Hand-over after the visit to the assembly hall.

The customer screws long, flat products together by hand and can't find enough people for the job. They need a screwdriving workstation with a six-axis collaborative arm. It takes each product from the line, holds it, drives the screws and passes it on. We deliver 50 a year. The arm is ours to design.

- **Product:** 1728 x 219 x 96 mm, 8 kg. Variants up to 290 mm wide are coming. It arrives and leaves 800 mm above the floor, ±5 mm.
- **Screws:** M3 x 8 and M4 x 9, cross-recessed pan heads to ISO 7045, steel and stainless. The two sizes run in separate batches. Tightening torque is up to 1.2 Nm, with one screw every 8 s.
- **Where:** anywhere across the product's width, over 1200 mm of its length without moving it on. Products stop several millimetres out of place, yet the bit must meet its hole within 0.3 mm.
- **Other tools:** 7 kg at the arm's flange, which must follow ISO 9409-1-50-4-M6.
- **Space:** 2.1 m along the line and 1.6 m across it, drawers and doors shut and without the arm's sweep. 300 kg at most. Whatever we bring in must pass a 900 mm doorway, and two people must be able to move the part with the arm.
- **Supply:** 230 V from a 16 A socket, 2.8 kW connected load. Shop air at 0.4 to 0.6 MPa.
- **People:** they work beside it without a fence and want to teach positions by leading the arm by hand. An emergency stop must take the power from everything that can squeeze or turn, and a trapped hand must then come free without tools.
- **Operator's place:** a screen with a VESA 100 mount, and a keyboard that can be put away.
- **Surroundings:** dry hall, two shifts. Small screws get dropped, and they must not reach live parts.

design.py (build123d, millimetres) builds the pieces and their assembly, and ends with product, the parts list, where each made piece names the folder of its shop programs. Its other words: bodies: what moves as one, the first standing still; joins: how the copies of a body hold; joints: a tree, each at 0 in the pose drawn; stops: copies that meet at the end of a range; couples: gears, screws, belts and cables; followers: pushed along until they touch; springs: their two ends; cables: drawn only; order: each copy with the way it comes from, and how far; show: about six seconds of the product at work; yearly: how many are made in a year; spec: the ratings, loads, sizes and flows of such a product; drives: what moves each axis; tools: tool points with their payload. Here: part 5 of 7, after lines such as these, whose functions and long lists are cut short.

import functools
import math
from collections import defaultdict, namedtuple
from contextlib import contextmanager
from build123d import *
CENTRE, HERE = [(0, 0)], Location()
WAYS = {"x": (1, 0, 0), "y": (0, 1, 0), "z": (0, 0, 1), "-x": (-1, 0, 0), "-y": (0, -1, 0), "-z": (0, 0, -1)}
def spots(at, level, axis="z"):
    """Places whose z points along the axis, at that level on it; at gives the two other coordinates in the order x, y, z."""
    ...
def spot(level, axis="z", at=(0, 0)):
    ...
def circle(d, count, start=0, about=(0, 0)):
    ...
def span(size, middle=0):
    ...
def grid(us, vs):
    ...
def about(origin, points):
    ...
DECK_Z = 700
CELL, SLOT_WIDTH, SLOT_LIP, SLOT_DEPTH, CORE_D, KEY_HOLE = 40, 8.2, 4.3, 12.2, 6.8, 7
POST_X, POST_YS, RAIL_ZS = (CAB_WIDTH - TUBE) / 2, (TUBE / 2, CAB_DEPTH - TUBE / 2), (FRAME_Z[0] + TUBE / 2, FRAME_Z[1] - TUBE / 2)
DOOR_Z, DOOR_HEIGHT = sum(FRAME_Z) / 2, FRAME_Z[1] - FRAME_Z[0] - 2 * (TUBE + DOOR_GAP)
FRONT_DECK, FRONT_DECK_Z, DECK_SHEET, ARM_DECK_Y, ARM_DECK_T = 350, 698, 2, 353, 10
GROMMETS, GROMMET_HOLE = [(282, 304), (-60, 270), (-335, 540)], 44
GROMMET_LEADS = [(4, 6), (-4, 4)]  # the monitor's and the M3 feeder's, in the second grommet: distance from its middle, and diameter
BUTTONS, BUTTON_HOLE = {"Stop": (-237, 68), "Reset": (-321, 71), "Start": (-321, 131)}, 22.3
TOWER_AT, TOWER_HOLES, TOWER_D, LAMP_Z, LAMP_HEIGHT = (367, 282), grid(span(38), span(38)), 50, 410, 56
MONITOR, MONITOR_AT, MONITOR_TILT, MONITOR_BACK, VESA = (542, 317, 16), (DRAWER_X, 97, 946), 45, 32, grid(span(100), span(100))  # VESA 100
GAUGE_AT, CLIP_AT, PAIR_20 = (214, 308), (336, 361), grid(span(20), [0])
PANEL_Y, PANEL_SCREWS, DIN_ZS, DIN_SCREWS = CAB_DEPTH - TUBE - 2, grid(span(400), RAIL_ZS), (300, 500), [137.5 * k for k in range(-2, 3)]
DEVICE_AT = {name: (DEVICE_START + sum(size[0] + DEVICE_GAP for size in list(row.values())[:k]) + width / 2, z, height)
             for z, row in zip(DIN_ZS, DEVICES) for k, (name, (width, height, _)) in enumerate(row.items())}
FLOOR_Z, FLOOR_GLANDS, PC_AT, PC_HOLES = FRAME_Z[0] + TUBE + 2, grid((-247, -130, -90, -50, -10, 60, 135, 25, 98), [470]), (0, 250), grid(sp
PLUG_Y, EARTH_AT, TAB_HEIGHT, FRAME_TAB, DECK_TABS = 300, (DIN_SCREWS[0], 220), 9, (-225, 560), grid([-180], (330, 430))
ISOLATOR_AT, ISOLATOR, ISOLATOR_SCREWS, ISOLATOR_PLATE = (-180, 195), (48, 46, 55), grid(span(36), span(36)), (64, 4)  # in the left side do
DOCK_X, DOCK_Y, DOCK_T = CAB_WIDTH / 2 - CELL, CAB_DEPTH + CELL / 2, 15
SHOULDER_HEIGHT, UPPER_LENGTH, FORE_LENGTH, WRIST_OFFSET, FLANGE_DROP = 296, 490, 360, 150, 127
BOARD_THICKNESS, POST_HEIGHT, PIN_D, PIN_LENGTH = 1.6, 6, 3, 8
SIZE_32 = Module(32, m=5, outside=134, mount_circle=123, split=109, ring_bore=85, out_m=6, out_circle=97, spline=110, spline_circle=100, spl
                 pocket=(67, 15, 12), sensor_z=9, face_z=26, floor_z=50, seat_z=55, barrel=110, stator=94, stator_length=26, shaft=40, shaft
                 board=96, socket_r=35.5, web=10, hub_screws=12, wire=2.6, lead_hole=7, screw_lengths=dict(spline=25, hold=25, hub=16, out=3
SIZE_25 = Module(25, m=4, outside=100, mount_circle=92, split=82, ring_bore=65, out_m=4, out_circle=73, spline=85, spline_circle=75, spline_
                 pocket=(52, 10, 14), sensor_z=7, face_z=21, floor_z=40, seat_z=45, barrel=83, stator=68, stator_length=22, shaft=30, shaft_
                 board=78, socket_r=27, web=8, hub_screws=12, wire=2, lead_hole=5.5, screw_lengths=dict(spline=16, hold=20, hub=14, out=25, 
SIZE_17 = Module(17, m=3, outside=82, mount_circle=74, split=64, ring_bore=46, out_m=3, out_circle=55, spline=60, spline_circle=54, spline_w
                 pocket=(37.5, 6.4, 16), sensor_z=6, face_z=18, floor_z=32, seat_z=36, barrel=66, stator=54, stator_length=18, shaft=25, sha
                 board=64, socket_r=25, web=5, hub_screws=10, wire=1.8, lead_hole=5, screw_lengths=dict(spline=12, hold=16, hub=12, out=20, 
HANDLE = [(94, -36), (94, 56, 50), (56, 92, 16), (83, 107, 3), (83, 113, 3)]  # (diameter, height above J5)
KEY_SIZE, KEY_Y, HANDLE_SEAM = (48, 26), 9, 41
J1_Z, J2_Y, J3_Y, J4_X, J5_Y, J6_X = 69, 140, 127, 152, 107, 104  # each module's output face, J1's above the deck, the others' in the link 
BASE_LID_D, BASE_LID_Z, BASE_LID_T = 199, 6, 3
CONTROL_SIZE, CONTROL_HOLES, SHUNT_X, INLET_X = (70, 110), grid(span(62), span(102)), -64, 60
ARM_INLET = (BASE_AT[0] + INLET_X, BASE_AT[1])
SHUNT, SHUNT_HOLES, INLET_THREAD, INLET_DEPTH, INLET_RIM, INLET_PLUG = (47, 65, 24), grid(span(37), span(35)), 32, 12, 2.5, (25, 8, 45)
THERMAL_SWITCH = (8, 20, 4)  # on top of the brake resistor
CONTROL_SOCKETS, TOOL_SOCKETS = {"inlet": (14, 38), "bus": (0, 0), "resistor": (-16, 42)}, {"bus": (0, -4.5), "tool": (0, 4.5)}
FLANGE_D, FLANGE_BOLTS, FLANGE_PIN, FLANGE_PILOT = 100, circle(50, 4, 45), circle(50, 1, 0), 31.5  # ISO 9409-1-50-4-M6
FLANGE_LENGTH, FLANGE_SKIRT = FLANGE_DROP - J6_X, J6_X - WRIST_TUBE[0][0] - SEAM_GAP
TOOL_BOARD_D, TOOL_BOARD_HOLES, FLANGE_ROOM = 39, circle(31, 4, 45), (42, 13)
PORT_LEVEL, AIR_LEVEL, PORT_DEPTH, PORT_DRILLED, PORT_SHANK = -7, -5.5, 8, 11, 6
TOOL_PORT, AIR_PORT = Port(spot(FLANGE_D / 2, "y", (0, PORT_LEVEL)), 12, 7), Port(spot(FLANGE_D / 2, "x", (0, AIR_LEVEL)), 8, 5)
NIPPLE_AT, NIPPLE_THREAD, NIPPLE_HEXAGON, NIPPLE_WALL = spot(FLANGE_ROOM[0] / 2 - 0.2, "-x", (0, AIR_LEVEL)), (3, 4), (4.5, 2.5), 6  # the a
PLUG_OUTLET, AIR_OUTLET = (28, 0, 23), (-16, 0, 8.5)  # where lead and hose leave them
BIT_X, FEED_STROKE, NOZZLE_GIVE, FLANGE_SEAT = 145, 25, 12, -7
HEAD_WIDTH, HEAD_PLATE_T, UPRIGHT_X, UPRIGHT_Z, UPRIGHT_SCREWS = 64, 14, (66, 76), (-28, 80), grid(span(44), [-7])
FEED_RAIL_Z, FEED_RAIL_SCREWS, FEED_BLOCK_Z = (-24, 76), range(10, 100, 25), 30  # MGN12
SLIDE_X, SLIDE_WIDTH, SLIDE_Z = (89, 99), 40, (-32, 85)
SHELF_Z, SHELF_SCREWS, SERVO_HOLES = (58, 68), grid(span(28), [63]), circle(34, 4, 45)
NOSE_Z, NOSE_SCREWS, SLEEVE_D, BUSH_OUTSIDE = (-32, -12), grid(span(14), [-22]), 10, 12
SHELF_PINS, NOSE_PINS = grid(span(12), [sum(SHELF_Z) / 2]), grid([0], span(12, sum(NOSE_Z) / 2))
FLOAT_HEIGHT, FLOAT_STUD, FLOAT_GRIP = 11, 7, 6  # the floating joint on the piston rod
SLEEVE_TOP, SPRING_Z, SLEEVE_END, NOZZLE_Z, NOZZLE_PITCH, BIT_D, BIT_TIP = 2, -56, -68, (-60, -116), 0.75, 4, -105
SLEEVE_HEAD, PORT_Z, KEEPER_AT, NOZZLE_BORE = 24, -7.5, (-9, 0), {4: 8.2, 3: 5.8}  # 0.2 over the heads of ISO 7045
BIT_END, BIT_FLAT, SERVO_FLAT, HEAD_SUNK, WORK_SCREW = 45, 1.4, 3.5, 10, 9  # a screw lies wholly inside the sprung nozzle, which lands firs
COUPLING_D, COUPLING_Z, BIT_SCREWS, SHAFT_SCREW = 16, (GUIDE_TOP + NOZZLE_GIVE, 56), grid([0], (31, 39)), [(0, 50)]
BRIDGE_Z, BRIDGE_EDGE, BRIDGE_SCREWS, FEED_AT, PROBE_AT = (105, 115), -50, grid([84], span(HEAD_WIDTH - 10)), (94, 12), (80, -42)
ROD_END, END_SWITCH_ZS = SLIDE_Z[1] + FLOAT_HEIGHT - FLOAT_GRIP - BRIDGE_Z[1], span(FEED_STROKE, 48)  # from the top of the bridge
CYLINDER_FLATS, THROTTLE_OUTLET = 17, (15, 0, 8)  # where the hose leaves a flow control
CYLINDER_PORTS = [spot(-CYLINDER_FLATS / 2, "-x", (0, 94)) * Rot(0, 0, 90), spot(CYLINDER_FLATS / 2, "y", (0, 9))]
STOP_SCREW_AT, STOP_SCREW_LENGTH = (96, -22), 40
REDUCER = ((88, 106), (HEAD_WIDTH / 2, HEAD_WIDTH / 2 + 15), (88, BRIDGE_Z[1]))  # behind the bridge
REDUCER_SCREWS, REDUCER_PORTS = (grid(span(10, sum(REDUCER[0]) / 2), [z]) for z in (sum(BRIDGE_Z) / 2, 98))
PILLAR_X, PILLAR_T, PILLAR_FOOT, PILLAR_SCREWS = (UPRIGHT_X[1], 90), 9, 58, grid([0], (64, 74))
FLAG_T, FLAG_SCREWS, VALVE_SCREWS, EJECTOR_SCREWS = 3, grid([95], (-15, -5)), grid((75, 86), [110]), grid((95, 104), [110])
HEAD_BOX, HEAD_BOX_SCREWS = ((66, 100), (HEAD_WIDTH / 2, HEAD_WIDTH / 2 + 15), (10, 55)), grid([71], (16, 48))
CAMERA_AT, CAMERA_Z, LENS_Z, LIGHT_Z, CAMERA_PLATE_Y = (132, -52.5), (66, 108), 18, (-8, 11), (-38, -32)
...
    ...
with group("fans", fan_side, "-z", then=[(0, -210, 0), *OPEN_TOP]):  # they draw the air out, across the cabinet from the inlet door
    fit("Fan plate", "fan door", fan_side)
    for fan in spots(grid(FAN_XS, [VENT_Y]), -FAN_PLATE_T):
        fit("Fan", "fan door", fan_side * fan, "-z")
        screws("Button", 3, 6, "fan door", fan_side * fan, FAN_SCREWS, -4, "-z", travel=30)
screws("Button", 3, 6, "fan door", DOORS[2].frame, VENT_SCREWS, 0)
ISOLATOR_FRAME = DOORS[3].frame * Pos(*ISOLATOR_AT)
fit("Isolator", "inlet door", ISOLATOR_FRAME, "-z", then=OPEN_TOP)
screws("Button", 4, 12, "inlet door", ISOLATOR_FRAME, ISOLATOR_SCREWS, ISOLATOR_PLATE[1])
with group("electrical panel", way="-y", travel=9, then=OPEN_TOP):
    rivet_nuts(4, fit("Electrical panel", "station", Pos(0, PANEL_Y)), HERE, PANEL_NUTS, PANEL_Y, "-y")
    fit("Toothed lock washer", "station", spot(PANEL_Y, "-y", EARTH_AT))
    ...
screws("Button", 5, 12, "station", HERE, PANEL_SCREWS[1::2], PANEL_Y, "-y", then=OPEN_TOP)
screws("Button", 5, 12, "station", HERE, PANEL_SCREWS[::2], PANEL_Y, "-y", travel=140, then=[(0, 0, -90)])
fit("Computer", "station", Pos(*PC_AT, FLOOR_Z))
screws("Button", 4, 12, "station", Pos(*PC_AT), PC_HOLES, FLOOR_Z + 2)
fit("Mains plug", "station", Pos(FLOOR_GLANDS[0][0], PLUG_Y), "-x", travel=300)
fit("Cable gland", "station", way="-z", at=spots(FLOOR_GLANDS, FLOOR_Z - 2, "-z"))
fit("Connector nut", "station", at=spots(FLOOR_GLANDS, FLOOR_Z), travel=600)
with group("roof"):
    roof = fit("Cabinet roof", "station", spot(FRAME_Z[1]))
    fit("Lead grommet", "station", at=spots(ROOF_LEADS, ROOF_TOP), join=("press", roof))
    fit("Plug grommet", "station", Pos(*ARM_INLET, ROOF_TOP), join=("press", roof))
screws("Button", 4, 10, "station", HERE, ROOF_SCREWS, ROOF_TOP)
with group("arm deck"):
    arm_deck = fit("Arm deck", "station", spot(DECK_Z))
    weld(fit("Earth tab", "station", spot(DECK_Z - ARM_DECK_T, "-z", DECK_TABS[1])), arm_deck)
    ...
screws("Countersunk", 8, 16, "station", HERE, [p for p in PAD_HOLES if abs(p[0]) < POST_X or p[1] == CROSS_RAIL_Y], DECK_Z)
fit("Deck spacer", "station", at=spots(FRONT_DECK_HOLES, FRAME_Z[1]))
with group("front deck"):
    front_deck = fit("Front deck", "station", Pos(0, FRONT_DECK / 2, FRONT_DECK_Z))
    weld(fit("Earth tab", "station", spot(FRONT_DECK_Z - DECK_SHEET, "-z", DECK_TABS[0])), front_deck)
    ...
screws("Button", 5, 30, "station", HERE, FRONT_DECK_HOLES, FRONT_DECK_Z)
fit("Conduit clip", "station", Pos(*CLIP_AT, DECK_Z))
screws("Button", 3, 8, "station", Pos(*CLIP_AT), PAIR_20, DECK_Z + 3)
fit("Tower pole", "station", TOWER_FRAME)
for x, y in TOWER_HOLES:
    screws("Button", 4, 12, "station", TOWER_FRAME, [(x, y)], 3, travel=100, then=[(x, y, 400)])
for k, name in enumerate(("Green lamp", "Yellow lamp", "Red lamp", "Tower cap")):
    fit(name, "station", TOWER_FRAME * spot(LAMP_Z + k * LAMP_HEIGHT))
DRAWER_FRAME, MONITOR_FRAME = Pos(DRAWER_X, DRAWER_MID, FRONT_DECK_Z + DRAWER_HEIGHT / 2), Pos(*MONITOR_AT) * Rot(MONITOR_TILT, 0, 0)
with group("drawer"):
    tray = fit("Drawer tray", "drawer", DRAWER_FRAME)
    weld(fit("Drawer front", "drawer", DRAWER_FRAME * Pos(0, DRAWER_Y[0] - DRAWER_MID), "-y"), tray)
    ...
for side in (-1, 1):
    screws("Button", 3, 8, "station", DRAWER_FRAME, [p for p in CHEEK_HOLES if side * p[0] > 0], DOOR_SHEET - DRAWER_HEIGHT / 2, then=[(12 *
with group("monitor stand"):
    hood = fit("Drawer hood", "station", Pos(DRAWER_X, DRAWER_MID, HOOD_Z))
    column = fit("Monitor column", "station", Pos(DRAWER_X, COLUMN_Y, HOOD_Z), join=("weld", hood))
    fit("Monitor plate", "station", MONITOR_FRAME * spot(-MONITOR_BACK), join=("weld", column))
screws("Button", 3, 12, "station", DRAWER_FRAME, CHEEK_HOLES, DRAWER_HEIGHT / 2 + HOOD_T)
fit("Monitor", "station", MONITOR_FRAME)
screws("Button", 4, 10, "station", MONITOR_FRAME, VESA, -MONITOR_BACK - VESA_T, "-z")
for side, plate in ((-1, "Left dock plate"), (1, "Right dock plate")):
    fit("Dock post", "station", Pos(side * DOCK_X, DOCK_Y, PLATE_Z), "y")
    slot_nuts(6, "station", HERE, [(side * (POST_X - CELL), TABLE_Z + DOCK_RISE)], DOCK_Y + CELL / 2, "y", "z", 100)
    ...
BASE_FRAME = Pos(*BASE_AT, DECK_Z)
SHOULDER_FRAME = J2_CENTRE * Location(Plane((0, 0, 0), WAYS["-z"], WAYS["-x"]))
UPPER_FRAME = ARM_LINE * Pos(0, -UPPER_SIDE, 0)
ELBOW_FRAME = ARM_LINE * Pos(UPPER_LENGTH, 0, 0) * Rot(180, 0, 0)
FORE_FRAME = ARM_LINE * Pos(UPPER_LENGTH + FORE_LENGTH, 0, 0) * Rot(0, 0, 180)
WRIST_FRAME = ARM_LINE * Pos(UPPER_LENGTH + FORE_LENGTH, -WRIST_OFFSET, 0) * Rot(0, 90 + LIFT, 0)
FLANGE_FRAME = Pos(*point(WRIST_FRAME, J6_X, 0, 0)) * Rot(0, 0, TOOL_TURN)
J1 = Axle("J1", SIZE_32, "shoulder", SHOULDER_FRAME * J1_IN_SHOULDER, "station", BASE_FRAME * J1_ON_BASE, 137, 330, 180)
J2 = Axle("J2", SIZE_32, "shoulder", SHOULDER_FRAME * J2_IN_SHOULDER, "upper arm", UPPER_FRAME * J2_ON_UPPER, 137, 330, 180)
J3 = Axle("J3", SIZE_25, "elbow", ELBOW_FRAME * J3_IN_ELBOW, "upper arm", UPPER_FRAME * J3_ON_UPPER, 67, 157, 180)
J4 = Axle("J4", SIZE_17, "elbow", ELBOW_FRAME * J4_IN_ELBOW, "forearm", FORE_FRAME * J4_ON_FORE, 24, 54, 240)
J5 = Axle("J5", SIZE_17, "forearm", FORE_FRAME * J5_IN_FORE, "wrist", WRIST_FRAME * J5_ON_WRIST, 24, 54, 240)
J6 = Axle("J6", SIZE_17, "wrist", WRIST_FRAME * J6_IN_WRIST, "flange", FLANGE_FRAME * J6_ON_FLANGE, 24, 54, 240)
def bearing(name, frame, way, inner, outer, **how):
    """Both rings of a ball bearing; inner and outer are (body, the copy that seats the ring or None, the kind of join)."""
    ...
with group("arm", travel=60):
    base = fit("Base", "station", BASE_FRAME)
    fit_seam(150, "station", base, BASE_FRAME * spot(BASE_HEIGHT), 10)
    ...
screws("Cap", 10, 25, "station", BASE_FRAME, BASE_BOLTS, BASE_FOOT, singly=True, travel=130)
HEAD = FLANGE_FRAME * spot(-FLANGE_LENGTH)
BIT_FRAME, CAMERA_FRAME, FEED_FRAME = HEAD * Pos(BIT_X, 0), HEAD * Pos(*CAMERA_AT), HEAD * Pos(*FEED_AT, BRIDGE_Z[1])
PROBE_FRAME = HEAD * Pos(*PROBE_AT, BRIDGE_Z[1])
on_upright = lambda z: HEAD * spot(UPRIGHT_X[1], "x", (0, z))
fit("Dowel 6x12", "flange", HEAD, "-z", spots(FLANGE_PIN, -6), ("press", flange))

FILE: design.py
with group("head", way="-z"):
    fit("Flange plate", "flange", HEAD)
    fit("Upright", "flange", HEAD, "x")
    screws("Cap", 5, 16, "flange", HEAD, UPRIGHT_SCREWS, UPRIGHT_X[0] + 4.5, "x")
    step(place("Feed rail", "flange", on_upright(FEED_RAIL_Z[0])) + place("Feed carriage", "feed", on_upright(FEED_BLOCK_Z)), HEAD, "x")
    rail_screws(3, 10, "flange", on_upright(FEED_RAIL_Z[0]), FEED_RAIL_SCREWS, 4.5, "Feed carriage-1", FEED_BLOCK_Z - FEED_RAIL_Z[0], 27)
    with group("slide", HEAD, "x"):
        slide = fit("Slide plate", "feed", HEAD)
        fit("Dowel 3x8", "feed", HEAD, "x", spots(SHELF_PINS + NOSE_PINS, SLIDE_X[1] - PIN_LENGTH / 2, "x"), ("press", slide))
        fit("Floating joint", "feed", HEAD * spot(SLIDE_Z[1], at=FEED_AT))
        fit("Servo shelf", "feed", HEAD, "x")
        holder = fit("Nozzle holder", "feed", HEAD, "x")
        screws("Cap", 4, 16, "feed", HEAD, SHELF_SCREWS + NOSE_SCREWS, SLIDE_X[0] + 4.5, "-x")
        flag = fit("Probe flag", "feed", HEAD * spot(SLIDE_Z[1]))
        screws("Button", 3, 8, "feed", HEAD, FLAG_SCREWS, SLIDE_Z[1] + FLAG_T)
    screws("Cap", 3, 10, "feed", HEAD, grid(span(20), span(20, FEED_BLOCK_Z)), SLIDE_X[0] + 6.5, "x")
    fit("Dry bush", "feed", BIT_FRAME, "-z", join=("press", holder))
    fit("Dowel 3x24", "feed", BIT_FRAME * spot(NOSE_Z[1] - 6, at=KEEPER_AT), join=("press", holder), travel=10)
    with group("sleeve"):
        sleeve = fit("Vacuum sleeve", "nozzle", BIT_FRAME)
        fit("Bit O-ring", "nozzle", BIT_FRAME * spot(SLEEVE_TOP - 5.1))
        bit_guide = fit("Bit guide", "nozzle", BIT_FRAME, join=("glue", sleeve))
    fit("Vacuum fitting", "nozzle", BIT_FRAME * spot(SLEEVE_HEAD / 2, "y", (0, PORT_Z)))  # with thread sealant
    nozzle_spring = fit("Nozzle spring", "nozzle", BIT_FRAME * spot(SPRING_Z), "-z")
    fit("Adjusting nut", "nozzle", BIT_FRAME * spot(NOZZLE_Z[0]), "-z")
    fit("Nozzle", "nozzle", BIT_FRAME, "-z")
    with group("spindle"):
        servo = unit(BIT_FRAME, "z", ("Servo", "feed"), ("Servo shaft", "spindle"))
        bit_coupling = fit("Bit coupling", "spindle", BIT_FRAME, "-z")
        screws("Set", 4, 4, "spindle", BIT_FRAME, SHAFT_SCREW, SERVO_FLAT + 4, "x")
    screws("Cap", 3, 16, "feed", BIT_FRAME, SERVO_HOLES, SHELF_Z[0], "-z", singly=True)
    fit("Bit", "spindle", BIT_FRAME, "-z", travel=165)  # through the nozzle, as at each change of screw
    screws("Set", 4, 6, "spindle", BIT_FRAME, BIT_SCREWS, BIT_FLAT + 6, "x")
    for _, y in BRIDGE_SCREWS:
        fit("Bridge pillar", "flange", HEAD * Pos(0, y))
        screws("Cap", 3, 12, "flange", HEAD * Pos(0, y), PILLAR_SCREWS, UPRIGHT_X[0] + 4, "-x")
    fit("Head box", "flange", HEAD, "y")
    screws("Button", 3, 20, "flange", HEAD, HEAD_BOX_SCREWS, HEAD_BOX[1][1], "y")
    with group("bridge"):
        fit("Cylinder bridge", "flange", HEAD)
        feed_cylinder = unit(FEED_FRAME, "z", ("Feed cylinder", "flange"), ("Feed piston", "feed"))
        fit("Cylinder nut", "flange", FEED_FRAME * spot(-14), "-z")
        fit("Rod nut", "feed", FEED_FRAME * spot(ROD_END + FLOAT_GRIP), "-z")
        for port in CYLINDER_PORTS:
            fit("Flow control", "flange", FEED_FRAME * port, travel=20)
        fit("Feed reducer", "flange", HEAD, "y")
        screws("Button", 3, 20, "flange", HEAD, REDUCER_SCREWS, REDUCER[1][1], "y")
        stop_screw = fit("Stop screw", "flange", HEAD * spot(SLIDE_Z[1] + FLAG_T + STOP_SCREW_LENGTH, at=STOP_SCREW_AT))
        fit("Stop nut", "flange", HEAD * spot(BRIDGE_Z[1], at=STOP_SCREW_AT))
    screws("Cap", 4, 16, "flange", HEAD, BRIDGE_SCREWS, BRIDGE_Z[1])
    probe = unit(PROBE_FRAME, "z", ("Height probe", "flange"), ("Probe rod", "probe"))
    with group("camera", HEAD, "-y"):
        fit("Camera plate", "flange", HEAD)
        fit("Camera", "flange", CAMERA_FRAME, "-y")
        screws("Button", 3, 10, "flange", HEAD, CAMERA_SCREWS, CAMERA_PLATE_Y[1], "y")
        fit("Lens", "flange", CAMERA_FRAME, "-z")
        fit("Ring light", "flange", CAMERA_FRAME, "-z")
        screws("Cap", 3, 16, "flange", HEAD, LIGHT_SCREWS, LIGHT_Z[1] - 10, "-z")
    screws("Cap", 4, 14, "flange", HEAD, CAMERA_PLATE_SCREWS, CAMERA_PLATE_Y[0], "-y")
    fit("Feed valve", "flange", HEAD, "-y")
    fit("Ejector", "flange", HEAD, "-y")
    screws("Button", 3, 20, "flange", HEAD, VALVE_SCREWS + EJECTOR_SCREWS, BRIDGE_EDGE - 15, "-y")
screws("Cap", 6, 16, "flange", HEAD, FLANGE_BOLTS, FLANGE_SEAT, "-z", travel=60)
fit("Tool plug", "flange", FLANGE_FRAME * TOOL_PORT.at, travel=20)
joint("feed", "slide", "flange", "feed", on_upright(FEED_BLOCK_Z), "-y", range=[0, FEED_STROKE])
joint("spindle", "hinge", "feed", "spindle", BIT_FRAME * spot(SHELF_Z[1]), "-z")
joint("nozzle", "slide", "feed", "nozzle", BIT_FRAME * spot(NOSE_Z[1]), range=[0, NOZZLE_GIVE])
joint("probe", "slide", "flange", "probe", PROBE_FRAME, "-z", range=[0, FEED_STROKE])
followers = [{"joint": "probe", "between": [probe[1], flag], "toward": 1}]
stops += [{"joint": "feed", "at": 0, "between": [flag, stop_screw]}, {"joint": "nozzle", "at": 0, "between": [sleeve, holder]}, {"joint": "nozzle", "at": NOZZLE_GIVE, "between": [bit_guide, bit_coupling]}]
springs.append({"copy": nozzle_spring, "from": ["nozzle", point(BIT_FRAME, 0, 0, SPRING_Z)], "to": ["feed", point(BIT_FRAME, 0, 0, NOSE_Z[0])]})
# The Flow controls set the feed to 80 mm/s down and 200 up. The Feed reducer sets the thrust: 40 N at 0.2 MPa for M3, 60 N at 0.3 for M4.
drives += [{"joint": "feed", "by": feed_cylinder, "rated": 80, "peak": 120, "speed": 200},  # a 16 mm piston at 0.4 and 0.6 MPa, with the reducer wide open
           {"joint": "spindle", "by": servo, "rated": 1.4, "peak": 4, "speed": 3000}]

# ---- Conveyor ----
TABLE_FRAME = Pos(*TABLE_AT)


def lying(start, along, wide):
    """Where a profile lies that runs along one axis and is wide along another."""
    return Location(Plane(start, WAYS[wide], WAYS[along]))


def rail_with_screws(piece, bar, frame):
    """The heads stand off its ends, slide into the slots of what it joins, and are tightened through key holes."""
    fit(piece, "station", frame)
    screws("Button", 8, 25, "station", frame, cores(bar.cells), -SLOT_LIP, "-z")
    screws("Button", 8, 25, "station", frame, cores(bar.cells), bar.length + SLOT_LIP)

def fit_clamp(name, body, frame, rods):
    """rods: the near jaw is the datum and runs on two of them; the far one rides on its cylinder alone."""
    with group(name, frame, "-y"):
        fit("Clamp base", body, frame)
        for x, z in rods:
            fit("Bush block", body, frame * Pos(x, 0, z))
            fit("Toothed lock washer", body, frame * Pos(x, 0), "-z", spots(BLOCK_SCREWS, CLAMP_BASE_Z[0], "-z"))
            screws("Cap", 4, 16, body, frame * Pos(x, 0), BLOCK_SCREWS, CLAMP_BASE_Z[0] - 1, "-z")
            fit("Ball bush", body, frame * Pos(x, 0, z), "-y")
            screws("Cap", 4, 16, body, frame * Pos(x, 0, z), BUSH_HOLES, BUSH_Y[0] - 6, "-y")
        travel = JAW_OPENING + CLAMP_RESERVE * (not rods)
        jaw_frame = frame * Pos(0, CLAMP_STROKE - travel)  # the stop keeps the jaw so far out
        jaw_stop = fit(f"{name.split()[0].title()} jaw stop", body, frame)
        screws("Cap", 4, 16, body, frame, JAW_STOP_SCREWS, CLAMP_BASE_Z[0], "-z")
        cylinder = place("Clamp cylinder", body, frame) + place("Clamp piston", name, jaw_frame)
        step(cylinder, frame)
        screws("Cap", 4, 20, body, frame, CYLINDER_SCREWS, CLAMP_BASE_Z[1] + 12)
        with group(f"{name} jaw", frame, "y"):
            fit("Pusher", name, jaw_frame)
            for at in rods:
                fit("Guide rod", name, jaw_frame * spot(PUSHER_Y[0], "-y", at))
                screws("Cap", 6, 16, name, jaw_frame, [at], PUSHER_Y[0] + 5, "y")
            fit("Clamp pad", name, jaw_frame, "y")
            screws("Cap", 4, 20, name, jaw_frame, PAD_SCREWS, PUSHER_Y[0] + 5, "-y")
        screws("Cap", 4, 12, name, jaw_frame, YOKE_SCREWS, PUSHER_Y[0] + 5, "y")
        fit("Clamp bar", body, frame, "y")  # under the pad
        screws("Cap", 5, 20, body, frame, BAR_SCREWS, CLAMP_BASE_Z[0], "-z")
    joint(name, "slide", body, name, frame * Pos(0, CYLINDER_Y[1], YOKE_SCREWS[0][1]), "y", range=[0, travel])
    stops.append({"joint": name, "at": 0, "between": [cylinder[1], jaw_stop]})
    # Two 16 mm pistons: at 0.4 to 0.6 MPa on the datum jaw, and at 0.25 on the far one, which so cannot push it back.
    drives.append({"joint": name, "by": cylinder, "rated": 160 if rods else 100, "peak": 240 if rods else 100, "speed": 100})


def fit_lane(lane, body, y, side):
    """side: the way, along y, in which its outer face looks."""
    f, (out, inward), half = Pos(0, y, LANE_Z), ("y", "-y")[::side], CELL / 2
    head, tail, motor = (f * spot(0, out, at) for at in ((HEAD_X, 0), (TAIL_X, 0), MOTOR_AT))
    drum, idler, rotor = f"{lane} belt", f"{lane} idler", f"{lane} motor"
    plate_holes = [about((x, 0), SIDE_HOLES) for x in BRACKET_XS]
    stand_holes = [(x + u, -half) for x in STAND_XS for u in STAND_HOLES]
    nut_holes = grid(span(44, TABLE_AT[0]), [-half]) * (side > 0)
    with group(f"{lane} lane"):
        fit("Beam", body, f * lying((BEAM_X, 0, 0), "x", "z"))
        slot_nuts(6, body, f, sum(plate_holes, []) + stand_holes + nut_holes + about((CLAMP_X, 0), CLAMP_BOLTS), side * half, out, "x", BEAM.length)
        slot_nuts(6, body, f, sum(plate_holes, []), -side * half, inward, "x", BEAM.length)
        with group(drum, way="x"):
            pulley = fit("Drive pulley", drum, head)
            shaft = fit("Drive shaft", drum, head, join=("press", pulley))
        with group(idler, way="-x"):
            wheel = fit("Tail pulley", idler, tail)
            axle = fit("Tail axle", body, tail)
            for z, way in ((-PULLEY_WIDTH / 2, "-z"), (PULLEY_WIDTH / 2 - PULLEY_BEARING[2], "z")):
                bearing("Pulley bearing", tail * spot(z), way, (body, axle, "press"), (idler, wheel, "press"))
        for face, way, piece in ((side, out, f"{lane.title()} motor plate"), (-side, inward, "Head plate")):
            with group(f"{lane} {'outer' if face == side else 'inner'} plate", f, way):
                plate = fit(piece, body, f * Pos(HEAD_X, face * (half + SIDE_T / 2)))
                bearing("Pulley bearing", f * spot(face * half, way, (HEAD_X, 0)), "z", (drum, shaft, "press"), (body, plate, "glue"))
            fit("Tail plate", body, f, way, [Pos(TAIL_X, face * (half + SIDE_T / 2)) * Rot(90 - 90 * face, 0, 0)])
            screws("Button", 6, 20, body, f, sum(plate_holes, []), face * (half + SIDE_T), way)
            screws("Button", 8, 16, body, f, [(TAIL_X, 0)], face * (half + SIDE_T - TAIL_SINK[1]), way)
        belt = fit("Conveyor belt", body, f * Pos(HEAD_X, 0), in_place="wound")  # endless: slipped on from the inner side, with the tail pulley slack
        stepper = unit(motor, "-z", ("Belt motor", body), ("Belt motor shaft", rotor))
        screws("Button", 6, 20, body, motor, MOTOR_HOLES, half + SIDE_T)
        wheels = []
        for piece, on, frame, length in (("Motor pulley", rotor, motor, 6), ("Timing pulley", drum, head, 8)):
            wheels.append(fit(piece, on, frame))
            screws("Set", 5, length, on, frame, TIMING_SCREW, TIMING_FLAT + length, "x")
        slant = f * Pos(HEAD_X, 0) * Rot(0, -DRIVE_ANGLE, 0)
        timing = fit("Timing belt", body, slant * Pos(0, side * sum(TIMING_Y) / 2), in_place="wound")  # endless and toothed: laid on with the motor slack
        fit(f"{lane.title()} belt guard", body, slant * Pos(0, side * (half + SIDE_T)), out)
        screws("Button", 4, 10, body, f * Pos(HEAD_X, 0), guard_screws(), side * (half + SIDE_T + 3), out)
    screws("Button", 6, 20, body, f, stand_holes, side * (half + STAND[2]), out)
    outward = Rot(0, 0, 90 + 90 * side)
    guide_back, leg = abs(WORK_AT[1] + side * (WORK[1] / 2 + GUIDE_PLAY + GUIDE[1]) - y), half + SIDE_T + BRACKET_OUT
    packing = guide_back - GUIDE[1] - half - GUIDE_PLAY - CLAMP_RESERVE * (side > 0)
    if packing:
        fit("Spacer 20", body, f, out, spots(about((CLAMP_X, 0), CLAMP_BOLTS), side * half, out))
    fit_clamp(f"{lane} clamp", body, f * Pos(CLAMP_X, side * (half + packing)) * outward, ROD_AT * (side < 0))
    screws("Cap", 6, 45 if packing else 25, body, f, about((CLAMP_X, 0), CLAMP_BOLTS), side * (half + packing + CLAMP_BAR[1]), out)
    guide_holes = grid(BRACKET_XS, [GUIDE_Z - LANE_Z])
    fit("Guide bracket", body, f, out, [Pos(x, side * (half + SIDE_T)) * outward for x in BRACKET_XS])
    screws("Button", 5, 12, body, f, [p for x in BRACKET_XS for p in about((x, 0), BRACKET_HOLES)], side * (half + SIDE_T + BRACKET_T), out)
    with group(f"{lane} guide"):
        fit("Side guide", body, f * lying((TABLE_AT[0], side * guide_back, GUIDE_Z - LANE_Z), "x", "-z" if side > 0 else "z"))
        slot_nuts(6, body, f, guide_holes, side * guide_back, out, "x", GUIDE[0])
    if not packing:
        fit("Spacer 24", body, f, at=spots(guide_holes, side * guide_back, out))
    fit("Washer M6", body, f, out, spots(guide_holes, side * (leg + BRACKET_T), out))
    screws("Button", 6, 16 if packing else 40, body, f, guide_holes, side * (leg + BRACKET_T + 1.6), out)
    for name, frame in ((drum, head), (idler, tail), (rotor, motor)):
        joint(name, "hinge", body, name, frame, (0, 0, side))
    couples.extend([{"follows": idler, "drive": drum, "between": [wheel, pulley], "belt": belt}, {"follows": rotor, "drive": drum, "between": wheels, "belt": timing}])
    drives.append({"joint": drum, "by": stepper, "rated": 4, "peak": 6, "speed": 280})  # 4.5 N m through 18 : 24


with group("conveyor", way="y"):
    low, high, rail_y = LEG_Z + CELL / 2, TABLE_Z - TOP_T - CELL / 2, CELL / 2 - LEG_Y
    for x in span(2 * LEG_X):
        rail_with_screws("Lower end rail", LOWER_END_RAIL, TABLE_FRAME * lying((x, rail_y, low), "y", "x"))
    with group("middle rail", way="y", travel=300):
        rail_with_screws("Long rail", LONG_RAIL, TABLE_FRAME * lying((CELL - LEG_X, 0, low), "x", "y"))
    fit("Leg", "station", TABLE_FRAME, at=spots(LEGS, LEG_Z))
    dock_holes = grid(span(2 * (POST_X - CELL)), [TABLE_AT[1] - LEG_Y])
    VALVE_FRAME = Pos(TABLE_AT[0] + LEG_X, 0, high)
    for side in (-1, 1):
        with group(f"long rail {side + 2}"):
            rail_with_screws("Long rail", LONG_RAIL, TABLE_FRAME * lying((CELL - LEG_X, side * LEG_Y, high - CELL / 2), "x", "z"))
            if side < 0:
                slot_nuts(6, "station", HERE, dock_holes, TABLE_Z - TOP_T, "z", "x", LONG_RAIL.length)
        with group(f"end rail {side + 2}"):
            rail_with_screws("Upper end rail", UPPER_END_RAIL, TABLE_FRAME * lying((side * (LEG_X + CELL / 2), rail_y, high), "y", "x"))
            if side > 0:
                slot_nuts(6, "station", VALVE_FRAME, grid(VALVE_YS, [0]), 0, "-x", "y", UPPER_END_RAIL.length)
                fit("Valve plate", "station", VALVE_FRAME, "-x")
                screws("Button", 6, 12, "station", VALVE_FRAME, grid(VALVE_YS, [0]), -3, "-x")
                for piece, y in AIR_UNITS.items():
                    fit(piece, "station", VALVE_FRAME * Pos(-3, y), "-x")
                    screws("Button", 4, 10, "station", VALVE_FRAME, grid([y], AIR_UNIT_ZS), 0, "x")
    fit("Foot plate", "station", TABLE_FRAME, "-z", spots(LEGS, LEG_Z))
    screws("Cap", 8, 16, "station", TABLE_FRAME, LEG_CORES, LEG_Z - 4, "-z")
    fit("Nut M12", "station", TABLE_FRAME, "-z", spots(LEGS, LEG_Z - FOOT_PLATE_T - 6))
    fit("Table foot", "station", TABLE_FRAME, "-z", spots(LEGS, 0))
    fit("Table top", "station", TABLE_FRAME * spot(TABLE_Z))
    screws("Countersunk", 8, 20, "station", TABLE_FRAME, LEG_CORES, TABLE_Z)
    for x in STAND_XS:
        near, far = Pos(x, NEAR_Y - CELL / 2, TABLE_Z), Pos(x, FAR_Y + CELL / 2, TABLE_Z + CARRIAGE_HEIGHT) * Rot(0, 0, 180)
        rail_frame, carriage_frame = Pos(x, RAIL_Y[0], TABLE_Z), far * Pos(0, -36, -CARRIAGE_HEIGHT)
        step(guide := place("Width rail", "station", rail_frame) + place("Width carriage", "far lane", carriage_frame))
        rail_screws(5, 16, "station", rail_frame, RAIL_SCREWS, 10, guide[1], carriage_frame.position.Y - RAIL_Y[0], 40)
        fit("Near stand", "station", near)
        screws("Button", 6, 16, "station", near, STAND_SLOTS, STAND[2])
        fit("Far stand", "far lane", far)
        screws("Cap", 5, 16, "far lane", far, CARRIAGE_HOLES, STAND[2])
    SCREW_FRAME = Pos(TABLE_AT[0], 0, TABLE_Z + SCREW_Z)
    screw_axis = SCREW_FRAME * spot(0, "y")
    gearmotor = place("Width gearmotor", "station", SCREW_FRAME * Pos(0, GEARMOTOR_Y[1])) + place("Width gearmotor shaft", "width screw", screw_axis * spot(GEARMOTOR_Y[1]))
    step(gearmotor)
    screws("Cap", 5, 16, "station", SCREW_FRAME * Pos(0, GEARMOTOR_Y[1]), GEARMOTOR_HOLES, -SCREW_Z - TOP_T, "-z")
    coupling = fit("Width coupling", "width screw", coupling_frame := screw_axis * spot(SCREW_Y[0]) * Rot(0, 0, 180), join=("clamp", gearmotor[1]))
    lead_screw = place("Lead screw", "width screw", screw_axis * spot(THRUST_Y)) + place("Lead nut", "far lane", screw_axis * spot(NUT_PLATE_Y))
    with group("width screw", way="y"):
        step(lead_screw)
        nut_plate = fit("Nut plate", "far lane", SCREW_FRAME * Pos(0, NUT_PLATE_Y), "-y", travel=180)
        screws("Cap", 4, 12, "far lane", SCREW_FRAME, NUT_HOLES, NUT_PLATE_Y + SIDE_T + 5, "y")
        step(place("Fixed bearing", "station", SCREW_FRAME * Pos(0, THRUST_Y)) + place("Fixed bearing inner", "width screw", screw_axis * spot(THRUST_Y)), way="-y")
        fit("Bearing nut", "width screw", screw_axis * spot(THRUST_Y - THRUST_WIDTH / 2, "-z"))
    screws("Cap", 5, 16, "station", SCREW_FRAME * Pos(0, THRUST_Y), THRUST_HOLES, THRUST_FOOT[2] - SCREW_Z)
    screws("Cap", 4, 12, "width screw", coupling_frame, COUPLING_CLAMPS, 4, "y")
    joins.append([coupling, lead_screw[0], "clamp"])
    fit("Pillow block", "station", SCREW_FRAME * Pos(0, PILLOW_HOLES[0][1]), "y")
    screws("Cap", 5, 16, "station", SCREW_FRAME, PILLOW_HOLES, 8 - SCREW_Z)
    for y in SWITCH_YS:  # home at the narrow end, limit at the wide one; each sees the nut plate 2 mm before the stop
        fit("Home switch", "station", Pos(SWITCH_X, y, TABLE_Z))
        screws("Button", 3, 10, "station", Pos(SWITCH_X, y, TABLE_Z), PAIR_20, 4)
    for at, width in zip(width_stops(), (0, WIDTH_TRAVEL)):
        stops.append({"joint": "width", "at": width, "between": [nut_plate, fit("Width stop", "station", Pos(*at, TABLE_Z))]})
        screws("Cap", 5, 25, "station", Pos(*at, TABLE_Z), WIDTH_STOP_HOLES, WIDTH_STOP[2])
    fit_lane("near", "station", NEAR_Y, -1)
    SENSOR_FRAME = Pos(SENSOR_X, NEAR_Y + CELL / 2 + SIDE_T, LANE_Z)
    fit("Sensor bracket", "station", SENSOR_FRAME, "y")
    screws("Button", 3, 8, "station", SENSOR_FRAME, about((-SENSOR_X, 0), SENSOR_SCREWS), 3, "y")
    unit(SENSOR_FRAME, "x", ("Product sensor", "station"), ("Sensor window", "station"))
    screws("Button", 3, 14, "station", SENSOR_FRAME, grid([26], (0, 25)), 13, "x")
    fit_lane("far", "far lane", FAR_Y, 1)
    screws("Button", 6, 20, "far lane", HERE, grid(span(44, TABLE_AT[0]), [LANE_Z - CELL / 2]), FAR_Y + CELL / 2 + SIDE_T, "y")
joint("width", "slide", "station", "far lane", Pos(STAND_XS[0], FAR_Y + 56, TABLE_Z + 10), "y", range=[0, WIDTH_TRAVEL])
joint("width screw", "hinge", "station", "width screw", screw_axis * spot(GEARMOTOR_Y[1]))
couples.append({"follows": "width screw", "drive": "width", "ratio": -360 / SCREW_LEAD, "between": lead_screw, "unit": True})
drives.append({"joint": "width", "by": gearmotor, "rated": 800, "peak": 1200, "speed": 10})
fit("Dock bracket", "station", at=spots([(x, DOCK_Y + CELL / 2) for x, _ in dock_holes], TABLE_Z))
screws("Cap", 6, 22, "station", HERE, dock_holes, TABLE_Z + 4)
screws("Button", 6, 14, "station", HERE, [(x, TABLE_Z + DOCK_RISE) for x, _ in dock_holes], DOCK_Y + CELL / 2 + 4, "y")
WORK_FRAME = Pos(*WORK_AT, LANE_Z + PULLEY_D / 2 + BELT_T)
fit("Workpiece", "workpiece", WORK_FRAME, "-x", travel=GUIDE[0])
joint("workpiece", "slide", "station", "workpiece", WORK_FRAME, "x", range=[0, GUIDE[0]], loose=True)  # the belts carry it by friction

# ---- Cables in the arm ----
for j in (J1, J2, J3, J4, J5, J6):
    s, phases, brake = j.s, j.s.lead_way[0], j.s.lead_holes[1]
    gauge, lane, socket = (s.pocket[0] - s.pocket[1]) / 2 + 1, s.tube / 2 - 2.5, s.tube / 2 + 6
    for at in circle(1.16 * s.wire, 3, 90, phases):
        cable(s.wire, "orange", via(j.host, j.frame, (*at, s.end_z - 5), (*at, s.board_z)))
    for at in circle(2, 2, 0, brake):
        cable(1.2, "blue", via(j.host, j.frame, (*at, s.shield_z), (*at, s.board_z)))
    cable(1.2, "white", via(j.output, j.frame, (0, -gauge, 0.5), (0, -gauge, -5), (0, -lane, -5)),
          via(j.host, j.frame, (0, -lane, s.top_z + 9), (0, -socket, s.top_z + 9), (0, -socket, s.top_z)))

LINK_FRAMES = {"shoulder": SHOULDER_FRAME, "upper arm": UPPER_FRAME, "elbow": ELBOW_FRAME, "forearm": FORE_FRAME, "wrist": WRIST_FRAME}
TOP_1, TOP_2, TOP_3 = SHOULDER_HEIGHT - J1_Z - SIZE_32.top_z, J2_Y - SIZE_32.top_z, J3_Y - SIZE_25.top_z  # each drive board's face, in its link
TOP_4, TOP_5, TOP_6 = (level - SIZE_17.top_z for level in (J4_X, J5_Y, J6_X))
R_32, R_25, R_17 = (s.socket_r for s in (SIZE_32, SIZE_25, SIZE_17))
CONTROL_TOP, INLET_TOP, INLET_FOOT = BASE_LID_Z + POST_HEIGHT + BOARD_THICKNESS, BASE_LID_Z - BASE_LID_T + INLET_DEPTH, BASE_LID_Z - BASE_LID_T - INLET_RIM - INLET_PLUG[2]
TOOL_TOP = 0.5 + BOARD_THICKNESS - FLANGE_ROOM[1]
Strand = namedtuple("Strand", "d colour beside above")  # where it lies in the hollow shafts, in and out of a link's plane
SIGNAL, AIR = Strand(2.2, "violet", 2, 1.2), Strand(3, "light blue", -2.2, 0)
DATA = Strand(2.2, "green", 2, -1.2)  # the camera's single-pair Ethernet
# The supply runs in loose, fine-stranded single cores in PTFE; the tails that share each among its plug's pins are left off
TRUNK = [Strand(3.6, "red", -0.8, 3.3), Strand(3.6, "black", -0.8, -3.3)]  # 4 mm2 as far as J3
POWER = [Strand(2.2, "red", -0.2, 1.8), Strand(2.2, "black", -0.2, -1.8)]  # 2 mm2 beyond its fuse
HOSE = (4, AIR.colour)  # outside the arm
COIL_PITCH, TRUNK_RISE, LEAD_RISE = 6, 36, 22  # a lead turns so far over its board


def inside(link, strand, *corners, body=None):
    shift = Pos(strand.beside, strand.beside, -strand.above if link in ("elbow", "wrist") else strand.above)
    return via(body or link, LINK_FRAMES[link] * shift, *corners)


def coil(link, strand, on, start, turns):
    """Loose turns round a wrist joint's axis. They give a lead over 500 mm between its plugs, so that it twists by less than 350 degrees a metre."""
    corners = circle(2 * (R_17 + strand.beside), 8, start)
    return via(link, LINK_FRAMES[link] * on, *((*corners[k % 8], strand.above + COIL_PITCH * k / 8) for k in range(round(8 * turns) + 1)))


def in_base(strand, *corners):
    return via("station", BASE_FRAME * Pos(Vector(point(SHOULDER_FRAME, 0, strand.beside, strand.above)) - SHOULDER_FRAME.position), *corners)


def up_the_arm(strand):
    return inside("upper arm", strand, (0, 30), (0, -10), (UPPER_LENGTH / 2, -30), (UPPER_LENGTH, -10), (UPPER_LENGTH, 43))


for w in (*TRUNK, SIGNAL):  # the bus, from board to board
    sunk = w.beside
    cable(*w[:2], in_base(w, (INLET_X, 0, INLET_TOP), (INLET_X, 0, 42), (*CONTROL_SOCKETS["inlet"], 42), (*CONTROL_SOCKETS["inlet"], CONTROL_TOP)))
    cable(*w[:2], in_base(w, (0, 0, CONTROL_TOP), (0, 0, J1_Z - 3)), inside("shoulder", w, (TOP_1 - 25, 0), (TOP_1 - 25, R_32), (TOP_1 - sunk, R_32)))
    cable(*w[:2], inside("shoulder", w, (TOP_1 - sunk, -R_32), (R_32, -R_32), (R_32, TOP_2 - sunk)))
    cable(*w[:2], inside("shoulder", w, (-R_32, TOP_2 - sunk), (-R_32, TOP_2 - TRUNK_RISE), (0, TOP_2 - TRUNK_RISE), (0, TOP_2 - 3)), up_the_arm(w),
          inside("elbow", w, (0, TOP_3 - TRUNK_RISE), (-R_25, TOP_3 - TRUNK_RISE), (-R_25, TOP_3 - sunk)))
INTO_FOREARM, INTO_WRIST = [(FORE_LENGTH - J4_X - 3, 0), (175, 0)], [(0, 40), (0, 34), (-18, 16)]
for w in (*POWER, SIGNAL):
    sunk = w.beside
    cable(*w[:2], inside("elbow", w, (R_25, TOP_3 - sunk), (R_25, TOP_3 - LEAD_RISE), (R_25, 0, -R_17), (TOP_4 - sunk, 0, -R_17)))
    cable(*w[:2], inside("elbow", w, (TOP_4 - sunk, 0, R_17), (TOP_4 - LEAD_RISE, 0, R_17), (TOP_4 - 16, 0)), inside("forearm", w, *INTO_FOREARM),
          coil("forearm", w, spot(150, "-x"), 180, 2), inside("forearm", w, (70, TOP_5 - LEAD_RISE), (R_17, TOP_5 - LEAD_RISE), (R_17, TOP_5 - sunk)))
    cable(*w[:2], inside("forearm", w, (-R_17, TOP_5 - sunk), (-R_17, TOP_5 - 16)), coil("forearm", w, spot(-21, "-y"), 180, 1.75),
          inside("forearm", w, (0, -31), (0, TOP_5 - 3)), inside("wrist", w, *INTO_WRIST, (INTO_WRIST[-1][0], 0, -R_17), (TOP_6 - sunk, 0, -R_17)))
    cable(*w[:2], inside("wrist", w, (TOP_6 - sunk, 0, R_17), (TOP_6 - 16, 0, R_17)), coil("wrist", w, spot(-27, "-x"), -90, 2.5),
          inside("wrist", w, (-42, 0), (TOP_6 - 3, 0)), inside("wrist", w, (J6_X - TOOL_TOP - sunk, 0), body="flange"))
for dx, colour in ((-1.5, "red"), (1.5, "black")):
    x, y = CONTROL_SOCKETS["resistor"]
    cable(2.6, colour, via("station", BASE_FRAME * Pos(dx, 0), (SHUNT_X, SHUNT[1] / 2, 18), (SHUNT_X, y, 18), (SHUNT_X, y, 40 - dx), (x, y, 40 - dx), (x, y, CONTROL_TOP)))

SWITCH_LEAD_Z = BASE_LID_Z + SHUNT[2] + THERMAL_SWITCH[2] / 2
cable(2, "yellow", via("station", BASE_FRAME, (SHUNT_X, -THERMAL_SWITCH[1] / 2, SWITCH_LEAD_Z), (SHUNT_X, -50, SWITCH_LEAD_Z), (INLET_X - 8, -50, SWITCH_LEAD_Z),
                       (INLET_X - 8, -8, SWITCH_LEAD_Z), (INLET_X - 8, -8, INLET_TOP)))  # the thermal switch, 2 cores

PORT_INSIDE, NIPPLE_X = FLANGE_D / 2 - PORT_SHANK, NIPPLE_AT.position.X - NIPPLE_HEXAGON[1]
for w, level, end in ((AIR, AIR_LEVEL, [(NIPPLE_X - 6, 0), (NIPPLE_X, 0)]), (DATA, PORT_LEVEL, [(0, PORT_INSIDE)])):  # from the base's connector to the Hose nipple and the Tool socket
    cable(*w[:2], in_base(w, (INLET_X, 0, INLET_TOP), (INLET_X, 0, 46), (0, 0, 46), (0, 0, J1_Z - 3)),
          inside("shoulder", w, (62, 0), (62, -27), (0, -27), (0, TOP_2 - 3)), up_the_arm(w), inside("elbow", w, (0, 0), (TOP_4 - 3, 0)),
          inside("forearm", w, *INTO_FOREARM, (120, 0), (70, -12, 12), (R_17, -12, 12), (0, -12), (0, TOP_5 - 3)), inside("wrist", w, *INTO_WRIST, (INTO_WRIST[-1][0], 0), (TOP_6 - 3, 0)),
          inside("wrist", w, (J6_X - level - w.beside, 0), body="flange"), via("flange", FLANGE_FRAME, *((*at, level) for at in end)))
cable(4, "black", via("flange", FLANGE_FRAME, (*TOOL_SOCKETS["tool"], TOOL_TOP + 2.1), (0, FLANGE_ROOM[0] / 2 - 2, PORT_LEVEL - 1.2), (0, PORT_INSIDE, PORT_LEVEL - 1.2)))
cable(1.2, "white", via("wrist", WRIST_FRAME, (2 - HANDLE[-1][1], KEY_Y), (-70, KEY_Y), (-45, 12, 8), (-8, 12, 8), (-4, 12, 3), (TOP_6, 12, 3)))  # the drag key

# ---- Leads and hoses on the head ----
BOX_Y, BOX_TOP, BOX_FRONT = sum(HEAD_BOX[1]) / 2, HEAD_BOX[2][1], HEAD_BOX[0][1]
on_head = functools.partial(via, "flange", HEAD)
PORT_OVER, PLUG_OUT, ELBOW_OUT = FLANGE_LENGTH + PORT_LEVEL, FLANGE_D / 2 + PLUG_OUTLET[2], FLANGE_D / 2 + AIR_OUTLET[2]
cable(6, "black", on_head((PLUG_OUTLET[0], PLUG_OUT, PORT_OVER), (84, PLUG_OUT, PORT_OVER), (84, HEAD_BOX[1][1], PORT_OVER)))  # 48 V, CAN and Ethernet
cable(*HOSE, on_head((ELBOW_OUT, AIR_OUTLET[0], PORT_OVER), (ELBOW_OUT, -26, PORT_OVER), (38, -57, PORT_OVER), (38, -57, 78), (52, -57, 78)))
cable(4, "black", on_head((96, HEAD_BOX[1][1], 48), (96, 64, 48), (96, 64, 95)), via("feed", HEAD, *((x, y, SHELF_Z[1] + 58) for x, y in ((114, 64), (BIT_X + 23, 48), (BIT_X + 23, 9)))))
# Camera: supply, trigger and Ethernet, 6 cores. Feed valve: 2 cores. Ejector: supply, valve and pickup switch, 4 cores. Probe: supply and reading, 4 cores.
for d, x, start, z, (to_x, to_y, end) in ((4, 116, 36, 165, (CAMERA_AT[0] - 4, CAMERA_AT[1], CAMERA_Z[1] + 40)), (2, 113, 42, 141, (77, BRIDGE_EDGE - 7, 130)), (2.6, 113, 47, 135, (100, BRIDGE_EDGE - 7, 115))):
    cable(d, "black", on_head((BOX_FRONT, BOX_Y, start), (x, BOX_Y, start), (x, BOX_Y, z), (x, -36, z), (to_x, to_y, z), (to_x, to_y, end)))
cable(2.6, "black", on_head((BOX_FRONT, BOX_Y, 52), (110, BOX_Y, 52), (110, BOX_Y, 132), (110, PROBE_AT[1], 132), (PROBE_AT[0] + 4.7, PROBE_AT[1], 132)))
for x, z in zip((84, 80), END_SWITCH_ZS):  # the feed cylinder's end switches, 3 cores each
    cable(2, "black", on_head((x, BOX_Y, BOX_TOP), *((*at, BRIDGE_Z[1] + z) for at in ((x, BOX_Y), *about(FEED_AT, [(0, 20), (0, 12)])))))
cores_of(1.3, ["black"] * 2, on_head((BOX_FRONT, BOX_Y, 20), (113, BOX_Y, 20), (113, CAMERA_AT[1], 20), (113, CAMERA_AT[1], LIGHT_Z[1])))  # ring light
# The Feed valve lifts the slide with line pressure, and lowers it through the Feed reducer; the air leaves by a Flow control both ways.
CAP_END, ROD_SIDE = (via("flange", FEED_FRAME * port * Pos(*THROTTLE_OUTLET), (lead, 0), (0, 0)) for port, lead in zip(CYLINDER_PORTS, (24, 10)))
REDUCER_OUT, REDUCER_IN = (on_head((x, REDUCER[1][1] + 11, z), (x, REDUCER[1][1], z)) for x, z in REDUCER_PORTS)
cable(3, "black", on_head((86, BRIDGE_EDGE - 7, 130), (86, BRIDGE_EDGE - 7, 150), (108, -20, 150), (119, 28, 150)), ROD_SIDE)
cable(3, "black", on_head((68, BRIDGE_EDGE - 7, 130), (68, BRIDGE_EDGE - 7, 156), (107, BRIDGE_EDGE - 7, 156), (107, 58, 156)), REDUCER_IN)
cable(3, "black", REDUCER_OUT[::-1], on_head((92, 58, 170)), CAP_END)
cable(3, "black", on_head((78, BRIDGE_EDGE - 7, 62), (78, BRIDGE_EDGE - 7, 48), (98, BRIDGE_EDGE - 7, 48), (98, BRIDGE_EDGE - 7, 60)))  # air to the ejector
cable(3, "black", on_head((104, BRIDGE_EDGE - 7, 60), (104, BRIDGE_EDGE - 7, 4), (104, 38, 4)), via("nozzle", HEAD, (BIT_X, 38, PORT_Z), (BIT_X, SLEEVE_HEAD / 2 + 10, PORT_Z)))  # vacuum

# ---- Wiring in the cabinet ----
fixed = functools.partial(via, "station", HERE)


def terminal(device, side, dx, z):
    """From a terminal on a device's upper (1) or lower (-1) face to a height; runs at different heights lie at different depths."""
    x, level, height = DEVICE_AT[device]
    y = PANEL_Y - 12 - z % 24
    return fixed((x + dx, y, level + side * height / 2), (x + dx, y, z))


MAINS, DIRECT, BRANCHES, CORES = ("brown", "blue"), ("red", "black"), ("red", "red", "black"), ("yellow",)
for d, colours, start, end, z in ((3.5, MAINS, ("Breaker", -1, -4), ("Mains filter", -1, -4), 232), (3.5, MAINS, ("Mains filter", 1, 6), ("Supply 48 V", 1, -75), 376),
                                   (3.5, MAINS, ("Mains filter", 1, -14), ("Supply 24 V", 1, -4), 384), (3.5, DIRECT, ("Supply 24 V", -1, 10), ("Terminal row", -1, -35), 220),
                                   (6, DIRECT, ("Supply 48 V", -1, 55), ("DC breaker", -1, -4), 210), (5, BRANCHES, ("DC breaker", 1, 4), ("Contactor", -1, -24), 392),
                                   (5, BRANCHES, ("Contactor", 1, -8), ("Contactor 2", 1, -8), 562), (3.5, DIRECT, ("Contactor 2", -1, -22), ("Stepper drive", -1, 35), 422),
                                   (3.5, DIRECT, ("Terminal row", 1, -22), ("Input-output unit", -1, 40), 420), (3.5, DIRECT, ("Terminal row", 1, -6), ("Safety relay", -1, -19), 428),
                                   (4, CORES, ("Safety relay", -1, -2), ("Contactor", -1, 20), 408), (4, CORES, ("Safety relay", -1, 6), ("Contactor 2", -1, 22), 413),
                                   (4, CORES, ("Safety relay", -1, 14), ("Input-output unit", -1, -45), 436), (3.5, DIRECT[1:], ("Supply 48 V", -1, 72), ("Terminal row", -1, -19), 200)):
    for k, colour in enumerate(colours):
        (a, side_a, at_a), (b, side_b, at_b) = start, end
        cable(d, colour, terminal(a, side_a, at_a + 8 * k, z + 4 * k), terminal(b, side_b, at_b + 8 * k, z + 4 * k)[::-1])
MAINS_GLAND, EARTH_STUD = FLOOR_GLANDS[0], (EARTH_AT[0] + 18, PANEL_Y - 2, EARTH_AT[1])
cable(9, "black", fixed((MAINS_GLAND[0], PLUG_Y + 44, 13), (*MAINS_GLAND, 13), (*MAINS_GLAND, 216)), terminal("Mains terminals", -1, 0, 216)[::-1])
cable(3, "green", terminal("Mains terminals", -1, -10, EARTH_AT[1]), fixed(EARTH_STUD))
SWITCH_LOOP = 270  # how far the main switch's leads hang below it
for device, dx, z in (("Mains terminals", -10, 384), ("Breaker", 10, 396)):  # to the main switch and back, two cores each, in a loop that pays out as the door opens
    cable(7, "black", terminal(device, 1, 0, z), fixed(*((-300, 590 - dx, level) for level in (z, DOOR_Z + ISOLATOR_AT[1] - SWITCH_LOOP))),
          via("inlet door", ISOLATOR_FRAME, (dx, -SWITCH_LOOP, -40), (dx, -ISOLATOR[1] / 2, -40)))
for device, dx, z in (("Mains filter", 16, 204), ("Supply 48 V", -30, 208), ("Supply 24 V", -20, 212)):
    cable(3, "green", terminal(device, -1, dx, z), fixed((EARTH_STUD[0] + 20, 600, EARTH_AT[1]), (EARTH_STUD[0], 600, EARTH_AT[1]), EARTH_STUD))
TAB_Z = FLOOR_Z + TAB_HEIGHT
cable(3, "green", fixed((*FRAME_TAB, TAB_Z), (*FRAME_TAB, EARTH_AT[1]), (EARTH_STUD[0], 600, EARTH_AT[1]), EARTH_STUD))
for at, under in zip(DECK_TABS, (FRONT_DECK_Z - DECK_SHEET, DECK_Z - ARM_DECK_T)):
    cable(3, "green", fixed((*at, TAB_Z), (*at, under - TAB_HEIGHT)))
for door in DOORS:  # with a loop for the door's swing
    on_door, on_floor = door_tabs(door)
    cable(3, "green", via(door.piece.lower(), on_door, (0, 0, TAB_HEIGHT), (0, 0, 45), (-70 * door.hinge, 0, 45), (-70 * door.hinge, 50, 78)), via("station", on_floor, (0, 0, 45), (0, 0, TAB_HEIGHT)))
for k, colour in enumerate(DIRECT):
    at, z = (ARM_INLET[0] - 8 + 5 * k, ARM_INLET[1] + 3 + 3 * k), 430 - 6 * k
    cable(5, colour, terminal("Contactor 2", -1, 8 * k - 4, z), fixed((*at, z), (*at, DECK_Z + INLET_FOOT)))
cable(4, "yellow", terminal("Safety relay", 1, 7, 600), fixed((ARM_INLET[0] + 4, ARM_INLET[1] + 5, 600), (ARM_INLET[0] + 4, ARM_INLET[1] + 5, DECK_Z + INLET_FOOT)))
at_computer = lambda x, y: fixed((x, PC_AT[1] + 100, FLOOR_Z + 35), (x, y, FLOOR_Z + 35))
cable(4, "violet", at_computer(90, 420), fixed((90, 420, 560), (ARM_INLET[0] + 5, ARM_INLET[1] - 3, 560), (ARM_INLET[0] + 5, ARM_INLET[1] - 3, DECK_Z + INLET_FOOT)))
cable(3, DATA.colour, at_computer(80, 420), fixed((80, 420, 552), (ARM_INLET[0] + 9, ARM_INLET[1], 552), (ARM_INLET[0] + 9, ARM_INLET[1], DECK_Z + INLET_FOOT)))
cable(5, "black", at_computer(105, 520), terminal("Terminal row", -1, 20, FLOOR_Z + 35)[::-1])
cable(5, "violet", at_computer(-115, 420), fixed((-115, 420, 404)), terminal("Input-output unit", -1, -20, 404)[::-1])
cable(4, "grey", terminal("Input-output unit", 1, 47, 574), terminal("Stepper drive", 1, -50, 574)[::-1])
MONITOR_LEAD_X, FEEDER_LEAD_X = (GROMMETS[1][0] + x for x, _ in GROMMET_LEADS)
cable(6, "black", at_computer(MONITOR_LEAD_X, 400), fixed((MONITOR_LEAD_X, 400, 500), (MONITOR_LEAD_X, GROMMETS[1][1], 600), (MONITOR_LEAD_X, GROMMETS[1][1], 800)),
      via("station", MONITOR_FRAME, (-120, 0, -90), (-120, 0, -MONITOR_BACK)))
for device, dx, z, at, top in (("Safety relay", -7, 580, BUTTONS["Stop"], FRONT_DECK_Z - 40), ("Safety relay", 0, 586, BUTTONS["Reset"], FRONT_DECK_Z - 42),
                               ("Input-output unit", -52, 592, BUTTONS["Start"], FRONT_DECK_Z - 42), ("Input-output unit", 30, 608, (TOWER_AT[0] - 11, TOWER_AT[1]), FRONT_DECK_Z + 290),
                               ("Input-output unit", 22, 614, (GAUGE_AT[0], GAUGE_AT[1] + 3.2), FRONT_DECK_Z)):
    cable(4, "grey", terminal(device, 1, dx, z), fixed((*at, z), (*at, top)))
